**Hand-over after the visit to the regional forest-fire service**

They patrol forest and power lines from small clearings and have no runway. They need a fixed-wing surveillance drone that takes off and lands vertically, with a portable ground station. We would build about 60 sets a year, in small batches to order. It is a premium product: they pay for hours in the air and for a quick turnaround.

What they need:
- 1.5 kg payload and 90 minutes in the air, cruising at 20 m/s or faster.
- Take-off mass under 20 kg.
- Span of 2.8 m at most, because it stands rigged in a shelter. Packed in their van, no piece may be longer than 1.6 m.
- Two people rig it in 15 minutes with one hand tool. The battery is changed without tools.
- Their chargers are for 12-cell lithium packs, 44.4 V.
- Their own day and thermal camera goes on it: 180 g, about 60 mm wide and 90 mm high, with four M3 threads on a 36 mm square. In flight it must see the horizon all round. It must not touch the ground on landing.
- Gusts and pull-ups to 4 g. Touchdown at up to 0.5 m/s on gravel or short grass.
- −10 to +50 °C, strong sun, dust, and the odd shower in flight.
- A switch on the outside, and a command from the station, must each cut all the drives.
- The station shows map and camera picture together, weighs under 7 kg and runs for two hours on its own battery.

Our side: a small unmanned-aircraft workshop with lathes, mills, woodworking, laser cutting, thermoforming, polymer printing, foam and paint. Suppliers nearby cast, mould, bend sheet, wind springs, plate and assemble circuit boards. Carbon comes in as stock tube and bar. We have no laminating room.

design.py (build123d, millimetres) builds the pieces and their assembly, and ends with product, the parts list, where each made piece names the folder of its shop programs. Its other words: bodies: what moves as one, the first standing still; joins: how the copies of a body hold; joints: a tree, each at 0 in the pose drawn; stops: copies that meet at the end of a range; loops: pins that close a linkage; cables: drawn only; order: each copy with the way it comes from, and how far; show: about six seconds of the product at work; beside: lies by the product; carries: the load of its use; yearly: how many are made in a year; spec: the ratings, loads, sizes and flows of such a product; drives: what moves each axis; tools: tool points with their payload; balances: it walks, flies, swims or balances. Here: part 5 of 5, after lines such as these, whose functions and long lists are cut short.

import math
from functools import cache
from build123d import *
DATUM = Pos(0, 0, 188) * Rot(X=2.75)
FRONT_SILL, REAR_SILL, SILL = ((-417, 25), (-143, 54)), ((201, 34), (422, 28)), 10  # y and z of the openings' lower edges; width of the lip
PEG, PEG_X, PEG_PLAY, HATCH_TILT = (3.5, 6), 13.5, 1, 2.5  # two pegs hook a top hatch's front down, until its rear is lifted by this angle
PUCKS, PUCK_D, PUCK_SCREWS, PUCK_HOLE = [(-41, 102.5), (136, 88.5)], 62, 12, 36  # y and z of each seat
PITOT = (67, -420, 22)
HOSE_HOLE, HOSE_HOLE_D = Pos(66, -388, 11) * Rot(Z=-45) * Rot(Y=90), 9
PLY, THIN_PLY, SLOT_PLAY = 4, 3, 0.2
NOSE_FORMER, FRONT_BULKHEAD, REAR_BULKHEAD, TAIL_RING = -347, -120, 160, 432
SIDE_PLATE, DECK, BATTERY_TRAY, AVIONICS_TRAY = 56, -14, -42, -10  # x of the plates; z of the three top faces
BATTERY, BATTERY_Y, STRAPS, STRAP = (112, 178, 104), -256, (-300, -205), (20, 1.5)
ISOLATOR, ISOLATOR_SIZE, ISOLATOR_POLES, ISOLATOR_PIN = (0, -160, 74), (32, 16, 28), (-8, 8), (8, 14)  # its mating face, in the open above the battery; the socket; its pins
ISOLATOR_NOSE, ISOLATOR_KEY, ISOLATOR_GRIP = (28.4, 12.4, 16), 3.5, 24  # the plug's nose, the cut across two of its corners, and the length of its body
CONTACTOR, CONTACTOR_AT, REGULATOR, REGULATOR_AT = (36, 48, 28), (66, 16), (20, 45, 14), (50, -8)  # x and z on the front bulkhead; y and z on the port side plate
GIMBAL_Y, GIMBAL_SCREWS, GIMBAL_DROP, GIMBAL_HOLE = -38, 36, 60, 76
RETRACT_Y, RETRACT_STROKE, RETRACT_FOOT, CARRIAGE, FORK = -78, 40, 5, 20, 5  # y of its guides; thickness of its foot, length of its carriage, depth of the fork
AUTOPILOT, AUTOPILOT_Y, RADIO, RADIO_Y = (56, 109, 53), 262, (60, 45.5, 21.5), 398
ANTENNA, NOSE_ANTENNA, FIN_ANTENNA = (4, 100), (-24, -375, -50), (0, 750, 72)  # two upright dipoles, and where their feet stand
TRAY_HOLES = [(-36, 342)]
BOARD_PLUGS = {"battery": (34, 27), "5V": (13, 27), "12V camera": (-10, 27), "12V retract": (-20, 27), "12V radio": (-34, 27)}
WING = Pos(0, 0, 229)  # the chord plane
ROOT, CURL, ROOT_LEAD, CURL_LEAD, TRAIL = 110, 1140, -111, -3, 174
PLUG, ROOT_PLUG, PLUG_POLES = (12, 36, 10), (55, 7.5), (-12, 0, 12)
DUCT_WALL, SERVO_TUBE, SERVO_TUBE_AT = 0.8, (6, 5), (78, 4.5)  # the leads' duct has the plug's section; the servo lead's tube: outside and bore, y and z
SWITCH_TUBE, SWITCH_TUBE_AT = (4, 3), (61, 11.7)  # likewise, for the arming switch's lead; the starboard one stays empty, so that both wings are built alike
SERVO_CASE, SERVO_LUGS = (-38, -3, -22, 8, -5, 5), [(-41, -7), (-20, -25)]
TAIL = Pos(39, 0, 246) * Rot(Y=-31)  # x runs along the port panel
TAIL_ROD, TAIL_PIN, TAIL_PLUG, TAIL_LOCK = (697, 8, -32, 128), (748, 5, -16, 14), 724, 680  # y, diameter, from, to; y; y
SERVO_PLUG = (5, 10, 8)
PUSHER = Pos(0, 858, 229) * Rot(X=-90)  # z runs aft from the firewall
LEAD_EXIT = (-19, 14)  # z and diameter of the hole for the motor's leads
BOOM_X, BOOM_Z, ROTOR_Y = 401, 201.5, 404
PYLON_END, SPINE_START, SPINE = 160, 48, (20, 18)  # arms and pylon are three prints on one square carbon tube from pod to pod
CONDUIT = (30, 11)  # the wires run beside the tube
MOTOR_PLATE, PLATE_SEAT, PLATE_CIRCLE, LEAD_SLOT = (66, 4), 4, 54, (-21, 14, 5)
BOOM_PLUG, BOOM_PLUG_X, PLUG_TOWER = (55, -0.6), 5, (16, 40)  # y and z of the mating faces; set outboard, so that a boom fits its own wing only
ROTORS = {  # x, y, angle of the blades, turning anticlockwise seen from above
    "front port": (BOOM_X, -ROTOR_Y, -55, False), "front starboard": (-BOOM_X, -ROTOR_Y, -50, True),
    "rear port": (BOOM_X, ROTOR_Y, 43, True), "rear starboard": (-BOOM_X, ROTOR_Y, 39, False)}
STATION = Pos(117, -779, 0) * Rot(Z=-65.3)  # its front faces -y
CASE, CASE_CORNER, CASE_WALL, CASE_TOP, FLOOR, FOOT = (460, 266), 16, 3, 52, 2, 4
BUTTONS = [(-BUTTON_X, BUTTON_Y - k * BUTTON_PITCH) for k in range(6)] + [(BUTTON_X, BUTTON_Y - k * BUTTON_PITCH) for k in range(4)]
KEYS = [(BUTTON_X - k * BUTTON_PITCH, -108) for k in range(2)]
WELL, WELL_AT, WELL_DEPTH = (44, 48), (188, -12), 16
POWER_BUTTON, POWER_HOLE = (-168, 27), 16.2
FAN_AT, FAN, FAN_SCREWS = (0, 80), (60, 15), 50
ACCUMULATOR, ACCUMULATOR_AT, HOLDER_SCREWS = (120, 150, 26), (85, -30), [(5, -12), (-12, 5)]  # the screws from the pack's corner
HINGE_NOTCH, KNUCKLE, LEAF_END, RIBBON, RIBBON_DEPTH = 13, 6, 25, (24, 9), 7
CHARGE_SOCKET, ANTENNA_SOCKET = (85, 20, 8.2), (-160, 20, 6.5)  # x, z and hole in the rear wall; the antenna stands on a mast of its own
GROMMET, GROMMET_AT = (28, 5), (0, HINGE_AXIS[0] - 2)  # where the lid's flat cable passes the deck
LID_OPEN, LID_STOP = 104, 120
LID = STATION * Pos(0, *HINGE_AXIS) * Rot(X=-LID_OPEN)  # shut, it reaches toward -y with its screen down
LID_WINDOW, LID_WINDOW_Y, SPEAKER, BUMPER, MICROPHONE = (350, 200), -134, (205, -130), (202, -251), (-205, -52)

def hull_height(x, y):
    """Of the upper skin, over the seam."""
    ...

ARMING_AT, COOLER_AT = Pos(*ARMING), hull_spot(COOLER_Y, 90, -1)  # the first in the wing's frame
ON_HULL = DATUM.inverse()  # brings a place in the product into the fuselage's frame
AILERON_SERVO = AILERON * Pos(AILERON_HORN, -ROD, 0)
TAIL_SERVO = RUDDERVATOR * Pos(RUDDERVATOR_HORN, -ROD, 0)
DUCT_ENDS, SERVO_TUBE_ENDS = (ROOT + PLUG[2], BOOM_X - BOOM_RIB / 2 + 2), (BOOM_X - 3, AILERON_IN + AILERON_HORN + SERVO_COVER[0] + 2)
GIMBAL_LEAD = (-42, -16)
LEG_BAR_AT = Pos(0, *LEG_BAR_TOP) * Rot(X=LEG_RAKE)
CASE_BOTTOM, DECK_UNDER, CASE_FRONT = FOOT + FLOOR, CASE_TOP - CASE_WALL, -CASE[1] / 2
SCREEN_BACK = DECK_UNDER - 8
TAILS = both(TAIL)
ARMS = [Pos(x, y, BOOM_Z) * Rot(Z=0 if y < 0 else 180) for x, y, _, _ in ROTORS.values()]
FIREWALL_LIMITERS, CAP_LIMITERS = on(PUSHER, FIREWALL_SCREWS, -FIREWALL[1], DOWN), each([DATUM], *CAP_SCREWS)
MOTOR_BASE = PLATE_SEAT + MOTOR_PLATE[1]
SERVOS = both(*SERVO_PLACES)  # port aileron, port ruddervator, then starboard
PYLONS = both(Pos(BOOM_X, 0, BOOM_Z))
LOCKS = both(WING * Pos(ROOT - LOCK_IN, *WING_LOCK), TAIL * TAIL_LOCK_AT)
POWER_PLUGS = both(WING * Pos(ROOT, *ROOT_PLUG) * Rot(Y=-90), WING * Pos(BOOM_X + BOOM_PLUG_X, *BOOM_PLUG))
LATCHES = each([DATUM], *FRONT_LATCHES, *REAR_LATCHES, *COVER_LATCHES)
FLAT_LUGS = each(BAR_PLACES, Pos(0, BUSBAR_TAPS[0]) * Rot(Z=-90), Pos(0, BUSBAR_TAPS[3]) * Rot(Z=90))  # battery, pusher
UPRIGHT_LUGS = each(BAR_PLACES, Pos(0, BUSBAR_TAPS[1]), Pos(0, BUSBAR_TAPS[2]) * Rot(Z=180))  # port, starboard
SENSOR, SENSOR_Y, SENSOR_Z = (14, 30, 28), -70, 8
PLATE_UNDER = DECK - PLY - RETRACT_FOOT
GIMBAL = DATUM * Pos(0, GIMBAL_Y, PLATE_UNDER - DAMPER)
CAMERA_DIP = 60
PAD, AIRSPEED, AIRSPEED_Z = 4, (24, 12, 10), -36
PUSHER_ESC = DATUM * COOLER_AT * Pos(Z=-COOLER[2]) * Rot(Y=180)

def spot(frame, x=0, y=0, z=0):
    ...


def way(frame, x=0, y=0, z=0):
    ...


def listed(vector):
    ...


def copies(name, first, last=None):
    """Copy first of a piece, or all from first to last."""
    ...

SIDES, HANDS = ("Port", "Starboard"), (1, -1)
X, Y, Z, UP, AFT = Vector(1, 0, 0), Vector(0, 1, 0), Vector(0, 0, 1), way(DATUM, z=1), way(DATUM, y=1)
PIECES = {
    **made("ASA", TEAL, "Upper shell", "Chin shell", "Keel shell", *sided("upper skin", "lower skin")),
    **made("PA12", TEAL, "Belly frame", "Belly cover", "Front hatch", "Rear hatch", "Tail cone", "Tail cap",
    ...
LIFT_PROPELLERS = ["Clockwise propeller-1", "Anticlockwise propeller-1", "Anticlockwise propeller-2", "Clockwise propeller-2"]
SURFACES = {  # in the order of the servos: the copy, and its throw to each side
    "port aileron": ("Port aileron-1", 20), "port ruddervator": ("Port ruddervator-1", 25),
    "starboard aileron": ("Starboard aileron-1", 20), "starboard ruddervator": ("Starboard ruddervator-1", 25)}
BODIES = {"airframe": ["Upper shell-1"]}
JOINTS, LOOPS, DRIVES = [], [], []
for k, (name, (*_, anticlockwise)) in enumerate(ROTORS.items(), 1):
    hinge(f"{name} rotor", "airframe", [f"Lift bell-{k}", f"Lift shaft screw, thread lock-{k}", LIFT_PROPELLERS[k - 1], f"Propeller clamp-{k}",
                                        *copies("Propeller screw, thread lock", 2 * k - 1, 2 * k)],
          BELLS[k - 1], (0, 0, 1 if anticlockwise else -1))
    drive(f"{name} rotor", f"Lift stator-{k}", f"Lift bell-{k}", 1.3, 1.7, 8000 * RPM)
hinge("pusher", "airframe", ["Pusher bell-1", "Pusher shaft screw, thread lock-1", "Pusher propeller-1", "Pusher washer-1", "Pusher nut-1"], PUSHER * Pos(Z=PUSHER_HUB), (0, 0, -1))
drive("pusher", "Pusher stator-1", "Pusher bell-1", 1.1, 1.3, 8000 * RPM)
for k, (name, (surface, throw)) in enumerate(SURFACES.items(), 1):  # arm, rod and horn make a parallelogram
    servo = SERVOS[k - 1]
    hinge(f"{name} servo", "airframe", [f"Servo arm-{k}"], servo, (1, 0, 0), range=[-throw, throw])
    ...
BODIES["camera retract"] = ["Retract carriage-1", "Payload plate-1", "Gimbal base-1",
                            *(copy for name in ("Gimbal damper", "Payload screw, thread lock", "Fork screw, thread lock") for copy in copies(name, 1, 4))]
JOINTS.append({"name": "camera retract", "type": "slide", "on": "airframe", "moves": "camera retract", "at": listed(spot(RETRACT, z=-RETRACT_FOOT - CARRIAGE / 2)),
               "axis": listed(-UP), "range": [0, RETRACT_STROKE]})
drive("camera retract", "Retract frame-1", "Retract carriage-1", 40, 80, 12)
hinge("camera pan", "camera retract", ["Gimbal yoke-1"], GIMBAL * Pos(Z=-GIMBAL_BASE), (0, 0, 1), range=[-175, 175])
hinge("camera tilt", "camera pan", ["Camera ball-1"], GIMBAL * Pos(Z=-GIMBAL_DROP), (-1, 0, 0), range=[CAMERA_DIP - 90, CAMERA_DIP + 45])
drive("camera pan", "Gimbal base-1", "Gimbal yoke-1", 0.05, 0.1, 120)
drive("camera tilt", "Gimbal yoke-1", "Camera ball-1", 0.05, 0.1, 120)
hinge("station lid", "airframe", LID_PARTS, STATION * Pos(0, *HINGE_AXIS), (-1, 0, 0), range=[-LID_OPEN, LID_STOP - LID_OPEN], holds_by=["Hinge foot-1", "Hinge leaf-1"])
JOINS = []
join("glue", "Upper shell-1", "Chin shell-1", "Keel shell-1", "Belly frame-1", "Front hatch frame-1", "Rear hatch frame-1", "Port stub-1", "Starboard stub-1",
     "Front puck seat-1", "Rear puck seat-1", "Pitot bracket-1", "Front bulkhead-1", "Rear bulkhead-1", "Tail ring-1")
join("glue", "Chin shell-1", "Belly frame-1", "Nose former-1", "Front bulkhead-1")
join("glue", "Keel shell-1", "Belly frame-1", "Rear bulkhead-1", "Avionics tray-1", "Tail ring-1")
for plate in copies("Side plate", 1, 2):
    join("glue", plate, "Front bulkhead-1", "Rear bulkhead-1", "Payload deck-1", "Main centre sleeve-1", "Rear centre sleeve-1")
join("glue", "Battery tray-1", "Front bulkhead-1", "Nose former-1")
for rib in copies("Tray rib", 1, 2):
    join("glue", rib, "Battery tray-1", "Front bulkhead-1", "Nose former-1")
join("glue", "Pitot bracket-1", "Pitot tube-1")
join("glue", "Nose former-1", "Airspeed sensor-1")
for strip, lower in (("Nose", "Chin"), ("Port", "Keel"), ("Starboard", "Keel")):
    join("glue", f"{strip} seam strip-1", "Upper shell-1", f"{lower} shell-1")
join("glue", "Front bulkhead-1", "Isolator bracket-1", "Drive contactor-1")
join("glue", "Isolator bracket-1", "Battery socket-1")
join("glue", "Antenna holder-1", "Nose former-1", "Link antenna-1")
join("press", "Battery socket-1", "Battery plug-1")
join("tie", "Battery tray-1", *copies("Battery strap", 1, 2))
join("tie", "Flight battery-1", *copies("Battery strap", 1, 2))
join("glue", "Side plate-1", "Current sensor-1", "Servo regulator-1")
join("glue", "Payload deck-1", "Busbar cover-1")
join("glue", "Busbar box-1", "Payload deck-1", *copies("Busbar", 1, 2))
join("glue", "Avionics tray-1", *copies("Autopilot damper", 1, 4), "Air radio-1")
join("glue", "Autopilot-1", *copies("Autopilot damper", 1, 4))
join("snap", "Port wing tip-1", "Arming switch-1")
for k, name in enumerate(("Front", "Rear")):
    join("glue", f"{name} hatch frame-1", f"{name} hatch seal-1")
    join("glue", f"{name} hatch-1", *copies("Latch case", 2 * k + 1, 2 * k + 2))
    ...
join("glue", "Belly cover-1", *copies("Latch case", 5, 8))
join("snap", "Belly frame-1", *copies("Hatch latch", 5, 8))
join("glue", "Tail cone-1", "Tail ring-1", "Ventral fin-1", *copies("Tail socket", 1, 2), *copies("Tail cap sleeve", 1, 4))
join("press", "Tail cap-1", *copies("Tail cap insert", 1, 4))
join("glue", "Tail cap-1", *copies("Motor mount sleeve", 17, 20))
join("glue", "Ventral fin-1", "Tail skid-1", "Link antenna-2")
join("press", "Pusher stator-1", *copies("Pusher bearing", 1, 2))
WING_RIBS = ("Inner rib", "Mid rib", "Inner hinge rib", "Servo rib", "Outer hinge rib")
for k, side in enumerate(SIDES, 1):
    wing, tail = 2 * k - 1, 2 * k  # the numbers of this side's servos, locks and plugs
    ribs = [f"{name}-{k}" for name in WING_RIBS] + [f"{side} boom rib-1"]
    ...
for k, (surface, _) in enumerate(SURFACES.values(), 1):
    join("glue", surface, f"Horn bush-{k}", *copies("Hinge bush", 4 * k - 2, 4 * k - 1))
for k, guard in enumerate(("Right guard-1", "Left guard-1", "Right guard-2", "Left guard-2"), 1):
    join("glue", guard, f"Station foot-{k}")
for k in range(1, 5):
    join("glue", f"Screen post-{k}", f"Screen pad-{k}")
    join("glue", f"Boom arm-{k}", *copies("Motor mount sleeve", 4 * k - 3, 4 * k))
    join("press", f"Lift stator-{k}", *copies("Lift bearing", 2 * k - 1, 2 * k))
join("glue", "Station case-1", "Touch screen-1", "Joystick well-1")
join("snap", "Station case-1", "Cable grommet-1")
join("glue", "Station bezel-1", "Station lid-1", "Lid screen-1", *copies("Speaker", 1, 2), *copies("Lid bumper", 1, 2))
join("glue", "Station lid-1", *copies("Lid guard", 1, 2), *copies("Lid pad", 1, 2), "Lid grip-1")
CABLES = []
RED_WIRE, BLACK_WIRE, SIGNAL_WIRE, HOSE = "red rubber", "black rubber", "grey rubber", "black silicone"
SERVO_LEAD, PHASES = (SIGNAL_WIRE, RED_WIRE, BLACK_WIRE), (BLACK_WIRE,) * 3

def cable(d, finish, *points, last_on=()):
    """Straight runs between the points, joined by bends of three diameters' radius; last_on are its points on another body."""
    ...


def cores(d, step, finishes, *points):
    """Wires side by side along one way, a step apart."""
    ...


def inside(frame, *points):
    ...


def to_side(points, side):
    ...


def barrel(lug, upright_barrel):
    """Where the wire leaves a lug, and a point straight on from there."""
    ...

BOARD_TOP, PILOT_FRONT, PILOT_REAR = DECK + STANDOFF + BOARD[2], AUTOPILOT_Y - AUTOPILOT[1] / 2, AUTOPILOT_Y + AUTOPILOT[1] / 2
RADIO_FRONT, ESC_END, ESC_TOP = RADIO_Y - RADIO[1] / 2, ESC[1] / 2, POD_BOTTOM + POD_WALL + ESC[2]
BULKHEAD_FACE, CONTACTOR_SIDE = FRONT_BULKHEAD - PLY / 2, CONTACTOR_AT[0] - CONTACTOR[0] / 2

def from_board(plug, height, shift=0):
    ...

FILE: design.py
def supply_cables():
    """Plus and minus lie against each other, cross once ahead of the busbars, and change places in the starboard wing, so that their loops cancel:
    in hover 1 microtesla is left across the rear compass, which gives the heading, and 5 across the front one, its spare."""
    (_, face, level), (_, height, depth) = ISOLATOR, ISOLATOR_SIZE
    for bar, (side, finish) in enumerate(((1, RED_WIRE), (-1, BLACK_WIRE))):
        near, y = side * 3.3, face + depth - 5
        cable(6.5, finish, *inside(DATUM, (near - 36, -275, BATTERY_TRAY + BATTERY[2]), (near, -235, level), (near, face - ISOLATOR_GRIP, level)))
        cable(6.5, finish, *inside(DATUM, (near, y, level - height / 2), (near, y, 27 + near), (CONTACTOR_SIDE, y, 27 + near)))
        x, lift = 72 - near, SENSOR_Z + near
        cable(6.5, finish, *inside(DATUM, (x, BULKHEAD_FACE, SENSOR_Z), (x, SENSOR_Y - SENSOR[1] / 2, SENSOR_Z)))
        cable(6.5, finish, *inside(DATUM, (x, SENSOR_Y + SENSOR[1] / 2, SENSOR_Z), (x, -24 - near, lift), (near, near - 24, lift)), barrel(FLAT_LUGS[2 * bar], False)[0])
        for lug, hand in zip(UPRIGHT_LUGS[2 * bar:2 * bar + 2], HANDS):
            top, beside, pole = barrel(lug, True)[0], ROOT_PLUG[0] + side * hand * 2.6, ROOT_PLUG[0] + side * hand * PLUG_POLES[2]
            turn = [] if side == hand else [top + UP * 9]
            cable(5, finish, top, *turn, *inside(WING, (top.X if side == hand else hand * 36, beside, ROOT_PLUG[1]),
                                                 (hand * 54, beside, ROOT_PLUG[1]), (hand * 74, pole, ROOT_PLUG[1]), (hand * (ROOT - PLUG[2]), pole, ROOT_PLUG[1])))
        cable(4, finish, *barrel(FLAT_LUGS[2 * bar + 1], False), *inside(DATUM, (side * 8, 144, -30), (side * 2, 180, -40), (side * 2, 440, -40)),
              spot(PUSHER_ESC, -side * 2, -ESC_END - 20, 8), spot(PUSHER_ESC, -side * 2, -ESC_END, 8))
    cable(3.5, RED_WIRE, *inside(DATUM, (CONTACTOR_SIDE, -132, 14), (BOARD_PLUGS["battery"][0], -132, 14), *from_board("battery", 14)[::-1]))
    (y, z), x = REGULATOR_AT, SIDE_PLATE + PLY / 2 + REGULATOR[2] / 2
    cable(3.5, RED_WIRE, *inside(DATUM, (x, BULKHEAD_FACE, -4), (x, y - REGULATOR[1] / 2, -4)))
    cable(4, RED_WIRE, *inside(DATUM, (x, y + REGULATOR[1] / 2, z), (x + 2, 122, 18), (8, 134, 18), (8, PILOT_FRONT, 18)))
    cable(2.5, RED_WIRE, *inside(DATUM, (x, y + REGULATOR[1] / 2, z + 5), (x + 2, 118, 24), (14, 130, 24), (14, PILOT_FRONT, 24)))  # the autopilot's second supply
    cable(2.5, RED_WIRE, *inside(DATUM, *from_board("5V", 18), (-16, 0, 18), (-16, 30, 8), (-16, 110, 8), (-4, 150, 18), (-4, PILOT_FRONT, 18)))
    cable(2.5, RED_WIRE, *inside(DATUM, *from_board("12V radio", 22), (-46, 20, 22), (-46, 110, 22), (-34, 150, 22), (-34, 320, 22), (-24, 355, 7), (-24, RADIO_FRONT, 7)))


def camera_cables():
    """Supply and video hang in loops that take up the retract's stroke."""
    on_retract = lambda point, heading: ["camera retract", listed(spot(DATUM, *point)), listed(way(DATUM, *heading))]
    (x, y), z, (hole_x, hole_y) = GIMBAL_LEAD, spot(ON_HULL * GIMBAL).Z - 12, TRAY_HOLES[0]
    cable(2.5, RED_WIRE, *inside(DATUM, *from_board("12V camera", 14), (x, y + 3, 14), (x, y + 3, -50), (x - 6, y + 20, -72), (x - 10, y - 10, -72)),
          last_on=[on_retract((-36, GIMBAL_Y, z), (1, 0, 0)), on_retract((-23, GIMBAL_Y, z), (1, 0, 0))])
    cable(3, SIGNAL_WIRE, *inside(DATUM, (-16, RADIO_FRONT, 0), (-16, hole_y + 14, 0), (hole_x, hole_y, 0), (hole_x, hole_y, z), (-28, 140, z), (-12, 90, -80), (0, 60, -62)),
          last_on=[on_retract((0, GIMBAL_Y + 40, z), (0, -1, 0)), on_retract((0, GIMBAL_Y + 23, z), (0, -1, 0))])
    to_motor = lambda shift, level: ((x + shift, y - 3, level), (x + shift, RETRACT_Y - 15, level), (-6, RETRACT_Y - 15, level))
    cable(2.5, RED_WIRE, *inside(DATUM, *from_board("12V retract", 10), (x + 2, y - 3, 10), *to_motor(2, -32)))
    cable(2, SIGNAL_WIRE, *inside(DATUM, (-12, PILOT_FRONT, 12), (-12, 160, 12), (-48, 110, 12), (-48, 20, 12), (x - 2, y - 3, 12), *to_motor(-2, -36)))

def sensor_cables():
    hole_x, hole_y = TRAY_HOLES[0]
    (front_y, front_z), (rear_y, rear_z) = PUCKS
    cable(3.5, BLACK_WIRE, *inside(DATUM, (0, front_y, front_z), (0, front_y, 76), (10, 110, 66), (10, 150, 42), (10, PILOT_FRONT, 42)))
    cable(3.5, BLACK_WIRE, *inside(DATUM, (0, rear_y, rear_z), (0, rear_y, 42), (0, PILOT_FRONT, 42)))
    cable(2.5, SIGNAL_WIRE, *inside(DATUM, (70, SENSOR_Y, SENSOR_Z + SENSOR[0] / 2), (70, SENSOR_Y, 30), (40, SENSOR_Y, 30), (32, 10, 30), (44, 30, 30), (46, 110, 30),
                                    (20, 150, 30), (20, PILOT_FRONT, 30)))
    y = NOSE_FORMER - PLY / 2 - AIRSPEED[2] / 2
    cable(2.5, SIGNAL_WIRE, *inside(DATUM, (-AIRSPEED[0] / 2, y, AIRSPEED_Z), (-30, y, AIRSPEED_Z), (-65, y, 4), (-65, -320, 4), (-77, -200, 0), (-77, -100, 0),
                                    (-70, 126, 30), (-20, 126, 30), (-20, PILOT_FRONT, 30)))
    for lift in (1.6, -1.6):  # total and static pressure
        cable(2.5, HOSE, spot(DATUM * Pos(*PITOT), 0, 14, lift / 2), *inside(DATUM * HOSE_HOLE, (-lift, 0, 7), (-lift, 0, -16)),
              *inside(DATUM, (30, y, AIRSPEED_Z + lift), (AIRSPEED[0] / 2, y, AIRSPEED_Z + lift)))
    cable(3, SIGNAL_WIRE, *inside(DATUM, (16, PILOT_REAR, 4), (16, RADIO_FRONT, 4)))
    root_y, root_z = ROOT_PLUG[0], ROOT_PLUG[1] + 2.8  # the arming switch's lead, to the port wing and on to its tip
    riser = spot(ON_HULL * WING, 76, root_y, root_z)
    cable(1.6, SIGNAL_WIRE, *inside(DATUM, (76, BULKHEAD_FACE, -3), (76, riser.Y, -3)), *inside(WING, (76, root_y, root_z), (ROOT - PLUG[2], root_y, root_z)))
    cable(1.6, SIGNAL_WIRE, *inside(WING, (ROOT + PLUG[2], *SWITCH_TUBE_AT), (CURL - 4, *SWITCH_TUBE_AT)), *inside(WING * ARMING_AT, (-11, 0, -14), (-5, 0, -14)))
    cable(2, SIGNAL_WIRE, *inside(DATUM, (63, BULKHEAD_FACE, SENSOR_Z + 3), (63, SENSOR_Y - SENSOR[1] / 2, SENSOR_Z + 3)))
    cable(2, SIGNAL_WIRE, spot(PUSHER_ESC, 6, -ESC_END, 8.5), spot(PUSHER_ESC, 6, -ESC_END - 20, 8.5),
          *inside(DATUM, (-8, 440, -36), (hole_x, hole_y + 30, -26), (hole_x, hole_y - 4, -26), (hole_x, hole_y - 4, 4), (-20, hole_y - 10, 4), (-20, PILOT_REAR, 4)))
    x, y, top = (*NOSE_ANTENNA[:2], NOSE_ANTENNA[2] + ANTENNA[1])
    cable(2, BLACK_WIRE, *inside(DATUM, (x, y, top), (x, y, top + 9), (-60, -354, 32), (-66, -320, 12), (-77, -200, 5), (-77, -100, 5), (-72, 130, 34), (-40, 130, 34), (-40, 320, 27),
                                 (-8, 355, 7), (-8, RADIO_FRONT, 7)))
    top = Vector(FIN_ANTENNA) + Z * ANTENNA[1]
    cable(2, BLACK_WIRE, top, top + Z * 38, *inside(DATUM, (-8, 680, -18), (-16, 560, -10), (-16, 470, 0), (-16, RADIO_FRONT + RADIO[1], 0)))


def pusher_cables():
    """Three phases run down the cone, leave the cap from below and loop up into the motor."""
    cores(4, X * 4.1, PHASES, *inside(PUSHER_ESC, (0, ESC_END, 8), (0, ESC_END + 25, 9)), *inside(DATUM, (0, 690, -6), (0, 790, -3)),
          *inside(PUSHER, (0, 3, LEAD_EXIT[0]), (0, 54, LEAD_EXIT[0]), (0, 54, 6), (0, 24, 6)))


def side_cables(side):
    """To the wing, the boom and the tail on one side."""
    def run(d, finish, *points):
        cable(d, finish, *to_side(points, side))

    def servo_lead(across, *points):
        cores(1.3, across * 1.3, SERVO_LEAD, *to_side(points, side))

    y, z = ROOT_PLUG
    riser = spot(ON_HULL * WING, 38, y, z)
    run(4, SIGNAL_WIRE, *inside(DATUM, (22, PILOT_FRONT, 10), (22, 180, 10), (38, 130, 10), (38, riser.Y, 10)), *inside(WING, (38, y, z), (ROOT - PLUG[2], y, z)))
    socket_back, duct_end, low = BOOM_PLUG[1] + PLUG[2], DUCT_ENDS[1], z - 4
    plus, minus = side * PLUG_POLES[2], side * PLUG_POLES[0]
    for pole, d, finish in ((plus, 5, RED_WIRE), (0, 3, SIGNAL_WIRE), (minus, 5, BLACK_WIRE)):
        run(d, finish, *inside(WING, (ROOT + PLUG[2], y + pole, z), (ROOT + 18, y + pole, z), (ROOT + 50, y + pole / 3, z), (BOOM_X - 70, y + pole / 3, z),
                               (BOOM_X - 30, y + pole, z), (duct_end - 1, y + pole, z + 2.3), (BOOM_X - 1, y + pole, socket_back + 5.2), (BOOM_X + BOOM_PLUG_X + 1, y + pole, socket_back)))
    servo_lead(Y, *inside(WING, (ROOT + PLUG[2], y + 5, z), (ROOT + 14, y + 5, z), (ROOT + 24, y + 5, low), (BOOM_X - 60, y + 13, low), (duct_end + 1, y + 13, low),
                          (SERVO_TUBE_ENDS[0] - 2, *SERVO_TUBE_AT), (SERVO_TUBE_ENDS[1] + 2, *SERVO_TUBE_AT)), spot(WING * AILERON_SERVO, SERVO_CASE[0], -17))
    plug_back, lane = spot(PYLONS[0].inverse() * POWER_PLUGS[1], z=-PLUG[2]).Z, (SPINE[0] + CONDUIT[0]) / 4
    for end in (-1, 1):
        for level, x, pole, d, finish in ((4.2, -2, 0, 2, SIGNAL_WIRE), (1, 3, plus, 4, RED_WIRE), (-3.1, 8, minus, 4, BLACK_WIRE)):
            start, pod = BOOM_PLUG[0] + pole + 2 * end, end * ROTOR_Y
            run(d, finish, *inside(PYLONS[0], (BOOM_PLUG_X + 4, start, plug_back), (lane, start + 9 * end, 10), (lane, start + 34 * end, level),
                                   (lane, pod - end * (SPINE_START - 2), level), (x, pod - end * ESC_END, ESC_TOP - 4)))
    servo_lead(Z, *inside(DATUM, (6, PILOT_REAR, 24), (6, 440, 24)), Vector(2.5, 670, 238), Vector(2.5, 708, 239),
               *inside(TAIL, (-31, TAIL_PLUG, 0), (-SERVO_PLUG[2], TAIL_PLUG, 0)))
    servo_lead(Y, spot(TAIL, SERVO_PLUG[2], TAIL_PLUG), spot(TAIL * TAIL_SERVO, SERVO_CASE[0], -15))


def station_cables():
    def run(d, finish, *points, **more):
        cable(d, finish, *inside(STATION, *points), **more)

    button_foot, switch_back = CASE_TOP - 18, CASE_FRONT + 18
    run(3, RED_WIRE, (60, -105, 20), (60, -118, 20), (-140, -118, 16), (-140, -100, 20), (POWER_BUTTON[0] + 3, -100, POWER_BUTTON[1]), (POWER_BUTTON[0] + 3, switch_back, POWER_BUTTON[1]))
    run(3, RED_WIRE, (POWER_BUTTON[0] - 3, switch_back, POWER_BUTTON[1]), (POWER_BUTTON[0] - 3, -70, 24), (-145, -70, 24))
    run(3, BLACK_WIRE, (25, -60, 18), (5, -60, 18))
    x, z, _ = CHARGE_SOCKET
    for step, finish in ((1.3, RED_WIRE), (-1.3, BLACK_WIRE)):
        run(2.5, finish, (x + step, -CASE_FRONT - 13, z), (x + step, ACCUMULATOR_AT[1] + ACCUMULATOR[1] / 2, z))
    x, z, _ = ANTENNA_SOCKET
    run(2.5, BLACK_WIRE, (x, -CASE_FRONT - CASE_WALL - 10, z), (x, 105, z))
    run(4, SIGNAL_WIRE, (-125, 25, 16), (-125, 45, 16))
    run(2, RED_WIRE, (-10, 25, 14), (-10, FAN_AT[1] - FAN[0] / 2, 14))
    run(3, SIGNAL_WIRE, (-70, -30, 30), (-70, -30, SCREEN_BACK))
    for x, y in BUTTONS + KEYS:
        lane = 12 + (y + 108) / 20
        if x < 0:
            run(1.5, SIGNAL_WIRE, (x, y, button_foot), (x, y, 28.5), (x + 40, y / 5 - 4, 28), (-145, y / 5 - 4, 28))
        else:
            run(1.5, SIGNAL_WIRE, (x, y, button_foot), (x, y, 20), (166, y, 20), (158, y, 36.5), (20, -lane, 36.5), (5, -lane, 27))
    run(2, SIGNAL_WIRE, (*WELL_AT, DECK_UNDER - WELL_DEPTH - 10), (*WELL_AT, 14), (154, -40, 14), (154, -40, 36.5), (20, -40, 36.5), (5, -40, 27))
    on_lid = lambda point, heading: ["station lid", listed(spot(LID, *point)), listed(way(LID, *heading))]
    screen_edge = LID_WINDOW_Y + LID_WINDOW[1] / 2 + 6
    run(1, BLACK_WIRE, (-20, 25, 27), (0, 60, 30), (0, 114, 30), (0, 114, 12), (*GROMMET_AT, 12), (*GROMMET_AT, CASE_TOP),  # a loop pays out as the lid opens
        last_on=[on_lid((0, -RIBBON[1], -2.5), (0, -1, 0)), on_lid((0, screen_edge, -2.5), (0, -1, 0))])
    for side in HANDS:
        ends = (side * (LID_WINDOW[0] / 2 + 6), side * (SPEAKER[0] - 11))
        CABLES.append({"d": 2, "finish": RED_WIRE, "through": [on_lid((x, SPEAKER[1], -2), (side, 0, 0)) for x in ends]})


supply_cables()
camera_cables()
sensor_cables()
pusher_cables()
for hand in HANDS:
    side_cables(hand)
for arm in ARMS:
    cores(4, X * 4.1, PHASES, *inside(arm, (0, LEAD_SLOT[0], ESC_TOP), (0, LEAD_SLOT[0], MOTOR_BASE)))
station_cables()

# ---------------------------------------------------------------- Order of assembly


def put(names, source=None, travel=30):
    step = {"put": [names] if isinstance(names, str) else names}
    return step if source is None else {**step, "from": listed(source), "travel": travel}


def group(name, *steps):
    return {"group": name, "steps": list(steps)}


def each_along(name, first, places, travel=20):
    """Copies that come in, one by one, along the z of their places."""
    return [put(f"{name}-{k}", way(place, z=1), travel) for k, place in enumerate(places, first)]


def latch_steps(first, last):
    """Each is bonded into its cover from inside, knob first."""
    return [put([f"Latch case-{k}", f"Hatch latch-{k}"], way(LATCHES[k - 1], z=-1), 20) for k in range(first, last + 1)]


def hatch_steps(k, name, sill):
    """Its pegs go in first, and it is then pressed down until the latches snap."""
    y = sill[0][0] + 3
    hinge_line = {"at": listed(spot(DATUM, 0, y, hull_height(0, y))), "axis": listed(X), "angle": HATCH_TILT}
    return [group(f"{name} hatch", put(f"{name} hatch-1"), put(copies("Hatch magnet", 4 * k - 1, 4 * k), -UP), *latch_steps(2 * k - 1, 2 * k)),
            {"put": [f"@{name} hatch"], "turn": hinge_line, "path": [listed((AFT + UP) * PEG[1]), listed(UP * 40)]}]


def servo_steps(k, cover):
    """The servo is screwed to its cover, the cover to its bay, and the rod hooked into arm and horn."""
    servo = SERVOS[k - 1]
    up, outboard = way(servo, z=1), way(servo, x=HANDS[k > 2])
    return [group(f"servo {k}", put(cover), put([f"Servo case-{k}", f"Servo arm-{k}"], up), put(copies("Servo screw", 2 * k - 1, 2 * k), up, 15)),
            put(f"@servo {k}", -up), put(copies("Cover screw", 4 * k - 3, 4 * k), -up, 15),
            put(f"Push rod-{k}", outboard, 10), put(copies("Rod nut, thread lock", 2 * k - 1, 2 * k), -outboard, 6)]


def bushed(k, surface, out):
    """A control surface with its three bushes."""
    return group(f"surface {k}", put(surface), put([f"Hinge bush-{4 * k - 2}", f"Horn bush-{k}"], -out, 8), put(f"Hinge bush-{4 * k - 1}", out, 8))


def wing_steps(k, side, out):
    wing, sweep = 2 * k - 1, (CURL_LEAD - ROOT_LEAD) / (CURL - ROOT)
    return group(
        f"{side} wing", put(f"{side} lower skin-1"), put(f"Lower spar cap-{k}", Z),
        put([f"Root rib-{k}", f"{side} boom rib-1", *(f"{name}-{k}" for name in WING_RIBS)], Z, 50),
        put(f"Servo lead tube-{k}", out, 750), {"put": [f"{side} servo frame-1"], "path": [listed(out * 8), listed(Z * 50)]},
        put(f"Switch lead tube-{k}", out, 750),
        put(f"Main spar-{k}", Z, 50), put(f"Upper spar cap-{k}", Z), put(f"Rear spar-{k}", Z),
        put([f"Main wing sleeve-{k}", f"Rear wing sleeve-{k}", f"Lead duct-{k}"], -out, 300), put(f"Wire guide-{k}", -out, 560),
        put([f"Lock tongue-{wing}", f"Power plug-{wing}"], -out), put(f"Power socket-{wing + 1}", -Z),
        put([f"Front bush-{k}", f"Rear bush-{k}"], Z, 50), put(f"{side} upper skin-1", Z, 50),
        {"put": [f"{side} nose core-1", f"{side} rear core-1"], "in_place": "poured"}, put(f"{side} wing tip-1", (out + Y * sweep).normalized()),
        *([put("Arming switch-1", Z)] if k == 1 else []),
        put(f"Hinge bush-{4 * wing - 3}", out, 8), put(f"Hinge bush-{4 * wing}", -out, 8), bushed(wing, f"{side} aileron-1", out),
        put(f"@surface {wing}", Y, 70), put(f"Aileron wire-{k}", -out, 950), *servo_steps(wing, f"{side} servo cover-1"))


def tail_steps(k, side, out):
    servo = SERVOS[2 * k - 1]
    along = way(servo, x=HANDS[k - 1])
    return group(
        f"{side} tail", put(f"{side} tail panel-1"), put(f"Hinge bush-{8 * k - 3}", along, 8), put(f"Hinge bush-{8 * k}", -along, 8),
        bushed(2 * k, f"{side} ruddervator-1", along), put(f"@surface {2 * k}", way(servo, y=1), 60), put(f"Ruddervator wire-{k}", -along, 300),
        put([f"Tail rod-{k}", f"Tail pin-{k}", f"Tail plug-{k}", f"Lock tongue-{2 * k}"], -out, 140), *servo_steps(2 * k, f"{side} servo cover-2"))


def lift_steps(k):
    """The drive of one pod."""
    four, two = (4 * k - 3, 4 * k), (2 * k - 1, 2 * k)
    return [put(copies("Motor mount sleeve", *four), -Z), put(f"Speed controller-{k}", Z, 40), put(copies("Controller screw, thread lock", *two), -Z, 15),
            group(f"lift motor {k}", put(f"Lift stator-{k}"), put(f"Lift bearing-{two[0]}", -Z), put(f"Lift bearing-{two[1]}", Z), put(f"Lift bell-{k}", Z),
                  put(f"Lift shaft screw, thread lock-{k}", -Z, 15), put(f"Motor plate-{k}", -Z),
                  put(copies("Motor screw, thread lock", *four), -Z, 15)),
            put(f"@lift motor {k}", Z), put(copies("Plate screw, thread lock", *four), -Z, 40)]


def boom_steps(k, side):
    up_the_leg = way(LEG_BAR_AT, z=1)
    return group(
        f"{side} boom", put(f"{side} pylon-1"), put(copies("Boom hardpoint", 2 * k - 1, 2 * k), -Z, 40), put(f"Power plug-{2 * k}", Z),
        put(f"Boom spine-{k}", -Y, 520), put(f"Boom arm-{k}", -Y, 210), put(f"Boom arm-{k + 2}", Y, 210),
        group(f"leg {k}", put(f"Leg-{k}"), put(f"Leg bar-{k}", up_the_leg, 170)), put(f"@leg {k}", -up_the_leg, 40), *lift_steps(k), *lift_steps(k + 2))


def fitted(k, side):
    """Wing, boom and tail of one side, built aside and put on as they are in the field."""
    out, tail_out = X * HANDS[k - 1], way(TAILS[k - 1], x=HANDS[k - 1])
    return [wing_steps(k, side, out), put(f"@{side} wing", out, 310), *each_along("Lock screw", 2 * k - 1, [LOCKS[2 * k - 2]]),
            boom_steps(k, side), put(f"@{side} boom", -Z, 40), put(copies("Boom lock washer", 2 * k - 1, 2 * k), Z),
            put([f"Front boom bolt-{k}", f"Rear boom bolt-{k}"], Z, 50),
            put(f"Tail socket-{k}", tail_out), tail_steps(k, side, tail_out), put(f"@{side} tail", tail_out, 40), *each_along("Lock screw", 2 * k, [LOCKS[2 * k - 1]])]


STATION_OUT, LID_OUT, COOLER_OUT = way(STATION, y=-1), way(LID, z=1), way(DATUM * COOLER_AT, z=1)
ORDER = [
    put("Upper shell-1"),
    put(["Front hatch frame-1", "Rear hatch frame-1"], -UP, 110),
    put(["Nose seam strip-1", "Port seam strip-1", "Starboard seam strip-1"], -UP),
    put(copies("Hatch magnet", 1, 2) + copies("Hatch magnet", 5, 6), UP),
    put(["Front puck seat-1", "Rear puck seat-1"], UP),
    put(copies("GNSS puck", 1, 2), UP),
    put(copies("Puck screw, nylon patch", 1, 4), -UP, 20),
    group("inner frame",
          put("Payload deck-1"), put("Busbar box-1", UP), put(copies("Flat lug", 1, 4) + copies("Upright lug", 1, 4), UP),
          put(copies("Busbar", 1, 2), UP), put(copies("Lug screw, thread lock", 1, 8), -UP), put("Busbar cover-1", UP),
          put(["Retract frame-1", "Retract carriage-1"], -UP), put(copies("Deck screw, thread lock", 5, 8), UP),
          group("power board", put("Power board-1"), put(copies("Board standoff", 1, 4), -UP), put(copies("Board screw, thread lock", 1, 4), UP)),
          put("@power board", UP), put(copies("Deck screw, thread lock", 1, 4), -UP),
          put("Side plate-1", X), put("Side plate-2", -X), put(["Current sensor-1", "Servo regulator-1"], X), put("Front bulkhead-1", -AFT), put("Rear bulkhead-1", AFT),
          put(["Isolator bracket-1", "Drive contactor-1"], -AFT), put("Battery socket-1", -AFT, 40),
          group("battery tray", put("Battery tray-1"), put(copies("Tray rib", 1, 2), -UP)), put("@battery tray", -AFT), put("Nose former-1", -AFT),
          put(["Airspeed sensor-1", "Antenna holder-1"], -AFT), put("Link antenna-1", UP)),
    put("@inner frame", -UP, 120),
    put(["Main centre sleeve-1", "Rear centre sleeve-1"], X, 230),
    put("Port stub-1", X, 60), put("Starboard stub-1", -X, 60), put("Power socket-1", X), put("Power socket-3", -X),
    put("Tail ring-1", -UP, 70),
    put("Belly frame-1", -UP, 120),
    group("avionics",
          put("Avionics tray-1"), put(copies("Autopilot damper", 1, 4), UP), put("Autopilot-1", UP), put("Air radio-1", UP), put("Keel shell-1", -UP, 110)),
    put("@avionics", -UP, 120),
    put("Chin shell-1", -UP, 110),
    put("Pitot bracket-1", X), put("Pitot tube-1", -AFT, 40),
    put("Tail cone-1", AFT),
    group("fin", put("Ventral fin-1"), put("Link antenna-2", Z, 140), put("Tail skid-1", -Z)), put("@fin", -Z, 40),
    group("pusher controller", put("Controller plate-1"), put("Speed controller-5", -COOLER_OUT), put(copies("Controller screw, thread lock", 9, 10), COOLER_OUT)),
    put("@pusher controller", COOLER_OUT), put(copies("Controller plate screw", 1, 4), COOLER_OUT),
    group("pusher drive",
          put("Pusher stator-1"), put("Pusher bearing-1", -Y), put("Pusher bearing-2", Y), put("Pusher bell-1", Y, 50), put("Pusher shaft screw, thread lock-1", -Y, 15),
          put("Firewall-1", -Y), put(copies("Pusher screw, thread lock", 1, 4), -Y),
          group("tail cap", put("Tail cap-1"), *each_along("Tail cap insert", 1, CAP_LIMITERS), put(copies("Motor mount sleeve", 17, 20), -Y, 70)),
          put("@tail cap", -Y), put(copies("Firewall screw, thread lock", 1, 4), -Y, 70)),
    put("@pusher drive", AFT), *each_along("Tail cap sleeve", 1, CAP_LIMITERS), *each_along("Tail cap screw, thread lock", 1, CAP_LIMITERS),
    put(["Main joiner-1", "Rear joiner-1"], X, 520),
    *fitted(1, SIDES[0]), *fitted(2, SIDES[1]),
    put(LIFT_PROPELLERS, Z), put(copies("Propeller clamp", 1, 4), Z), put(copies("Propeller screw, thread lock", 1, 8), Z),
    put("Pusher propeller-1", Y, 40), put("Pusher washer-1", Y), put("Pusher nut-1", Y),
    put("Flight battery-1", UP, 150), {"put": copies("Battery strap", 1, 2), "in_place": "tied"},
    {"put": ["Battery plug-1"], "path": [listed(move) for move in (AFT * -18, UP * 60)]},
    put(["Front hatch seal-1", "Rear hatch seal-1"], UP),
    *hatch_steps(1, "Front", FRONT_SILL), *hatch_steps(2, "Rear", REAR_SILL),
    group("camera", put(["Gimbal base-1", "Gimbal yoke-1", "Camera ball-1"]), put(copies("Gimbal damper", 1, 4), UP), put("Payload plate-1", UP),
          put(copies("Payload screw, thread lock", 1, 4), UP)),
    {"put": ["@camera"], "path": [listed(move) for move in (AFT * 56, UP * -100)]}, put(copies("Fork screw, thread lock", 1, 4), -UP, 100),
    group("belly cover", put("Belly cover-1"), *latch_steps(5, 8)), put("@belly cover", -UP, 100),
    group("station",
          put("Station case-1"), put("Cable grommet-1", Z), put("Touch screen-1", -Z, 50), put("Joystick well-1", -Z, 50), put("Joystick-1", Z, 40), put("Panel nut-2", -Z),
          put(copies("Station button", 1, len(BUTTONS)) + copies("Station key", 1, len(KEYS)), Z), put(copies("Button nut", 1, len(BUTTONS + KEYS)), -Z, 50),
          put("Power button-1", STATION_OUT), put("Panel nut-1", -STATION_OUT, 20),
          put("Charging socket-1", -STATION_OUT), put(["Charging socket nut-1", "Antenna socket-1"], STATION_OUT), put("Antenna socket nut-1", -STATION_OUT),
          put("Handle strap-1", STATION_OUT), put(copies("Handle cap", 1, 2), STATION_OUT), put(copies("Handle screw", 1, 4), -STATION_OUT, 15),
          group("lid",
                put("Station lid-1"), put(copies("Hinge foot", 1, 2) + copies("Hinge leaf", 1, 2), -LID_OUT), put(copies("Leaf screw, thread lock", 1, 4), LID_OUT),
                group("bezel", put("Station bezel-1"), put(["Lid screen-1", *copies("Speaker", 1, 2)], LID_OUT), put(copies("Lid bumper", 1, 2), -LID_OUT)),
                put("@bezel", -LID_OUT), put(copies("Lid guard", 1, 2), LID_OUT), put("Lid pad-1", way(LID, 1)), put("Lid pad-2", way(LID, -1)),
                put("Lid grip-1", way(LID, y=-1))),
          put("@lid", Z), put(copies("Hinge screw, thread lock", 1, 4), -Z, 50),
          group("station floor", put("Station floor-1"), put(["Station computer-1", "Station radio-1", "Station accumulator-1", "Station fan-1"], Z),
                put(copies("Floor screw, thread lock", 5, 12), -Z), put(copies("Accumulator holder", 1, 2), Z), put(copies("Holder screw", 1, 4), -Z),
                put(copies("Screen post", 1, 4), Z), put(copies("Post screw", 1, 4), -Z), put(copies("Screen pad", 1, 4), Z)),
          put("@station floor", -Z, 40), put(copies("Floor screw, thread lock", 1, 4) + copies("Post screw", 5, 6), -Z),
          put(copies("Right guard", 1, 2) + copies("Left guard", 1, 2), -Z, 40), put(copies("Guard screw", 1, 4) + copies("Station foot", 1, 4), -Z)),
    put("@station", Z, 50),
]


def spin(turns):
    return {f"{name} rotor": 360 * turns for name in ROTORS}


def steer(share):
    """Full right roll and left yaw at 1."""
    return {f"{name} servo": share * throw * (-1 if name.startswith("port") else 1) for name, (_, throw) in SURFACES.items()}


product = {
    "name": "ROC VTOL fixed-wing surveillance drone with ground station",
    "yearly": 60,
    "pieces": PIECES,
    "bodies": BODIES,
    "joins": JOINS,
    "joints": JOINTS,
    "loops": LOOPS,
    "stops": [{"joint": "station lid", "at": -LID_OPEN, "between": ["Lid bumper-1", "Station case-1"]},
              {"joint": "station lid", "at": LID_STOP - LID_OPEN, "between": ["Hinge leaf-1", "Hinge foot-1"]},
              *({"joint": "camera retract", "at": at, "between": ["Retract carriage-1", "Retract frame-1"]} for at in (0, RETRACT_STROKE))],
    "drives": DRIVES,
    "tools": [{"on": "Payload plate-1", "at": listed(spot(DATUM, 0, GIMBAL_Y + 18, PLATE_UNDER)), "payload_kg": 1.5}],
    "balances": True,
    "beside": ["Station case-1"],  # the whole station, which stays on the ground
    # 44.4 V, 75 A in hover, 215 A with all five motors at their peak: battery, anti-spark plug (the isolator), contactor, power sensor and busbars, on 8 AWG. From the busbars:
    #   each wing's plugs (10 AWG, 90 A peak) feed the two 60 A speed controllers of its boom (12 AWG, 45 A each), and each of these the three phases of one lift motor;
    #   the fifth speed controller (12 AWG, 31 A) feeds the pusher.
    # The contactor closes only while the arming switch in the port wing's tip and the autopilot's enable, on the power sensor's lead, are both on: the switch, or the stop command
    #   from the station, cuts all five drives. The switch takes two signal poles of the port wing's plug, and its lamp returns by the servo's minus.
    #   The contactor's two unswitched outlets, each behind a 5 A fuse, feed the power board (1 A) and the servo regulator (2.5 A) on 18 AWG.
    # On the power board each of the three 100 V converters has a fuse of its own, so that one that fails leaves the others running.
    # 5 V, 1 A, from the power board, on a four-pole plug that fits no 12 V outlet: autopilot, and through it both GNSS pucks, the airspeed sensor and the power sensor.
    # 7.4 V, 10 A, from the servo regulator (16 AWG): the autopilot's servo rail, and from there, with each signal, the four servos (2 A each at stall) through the wing and tail plugs.
    #   A lead of its own feeds the autopilot's second input, so that it flies on, and keeps the contactor closed, if the whole power board is lost.
    # 12 V, 1 A, twice from the power board: one rail for the air radio with its two antennas; one for the retract and the camera gimbal, whose video goes to the radio.
    #   The radio's plug has three poles and the payload's have two, so that a fault in the payload can't take the radio with it through a swapped lead.
    # The autopilot's outputs reach the speed controllers on the signal poles of the wing and boom plugs, and the retract on a lead of its own.
    # Station, 25.2 V, 2.5 A: charging socket, battery, power switch and computer, which feeds radio, fan, screens and speakers, and reads buttons and joystick.
    "cables": CABLES,
    "order": ORDER,
    "show": [
        {"move": steer(1), "seconds": 0.5},
        {"move": steer(-1), "seconds": 0.7},
        {"move": {**steer(0), **spin(1), "camera retract": RETRACT_STROKE / 3}, "seconds": 1.2},
        {"move": {**spin(6), "camera retract": RETRACT_STROKE, "camera tilt": CAMERA_DIP}, "seconds": 2.3, "steady": True},
        {"move": {**spin(9), "pusher": 900, "camera pan": 100}, "seconds": 1.2, "steady": True},
        {"move": {**steer(0.5), **spin(10), "pusher": 2520, "camera pan": -100, "camera tilt": -30}, "seconds": 1.6, "steady": True}],
    "carries": [{"on": ["Payload plate-1"], "newtons": 15}],
    # In ASA and nylon the aircraft comes to 14.7 kg, and to 16.7 kg with cables and payload
    "spec": {"size": [2500, None, None], "grams": 18800, "volts": 44.4, "watts": 460, "run_hours": 1.5, "use": "outdoor", "celsius": [-10, 50]},
}
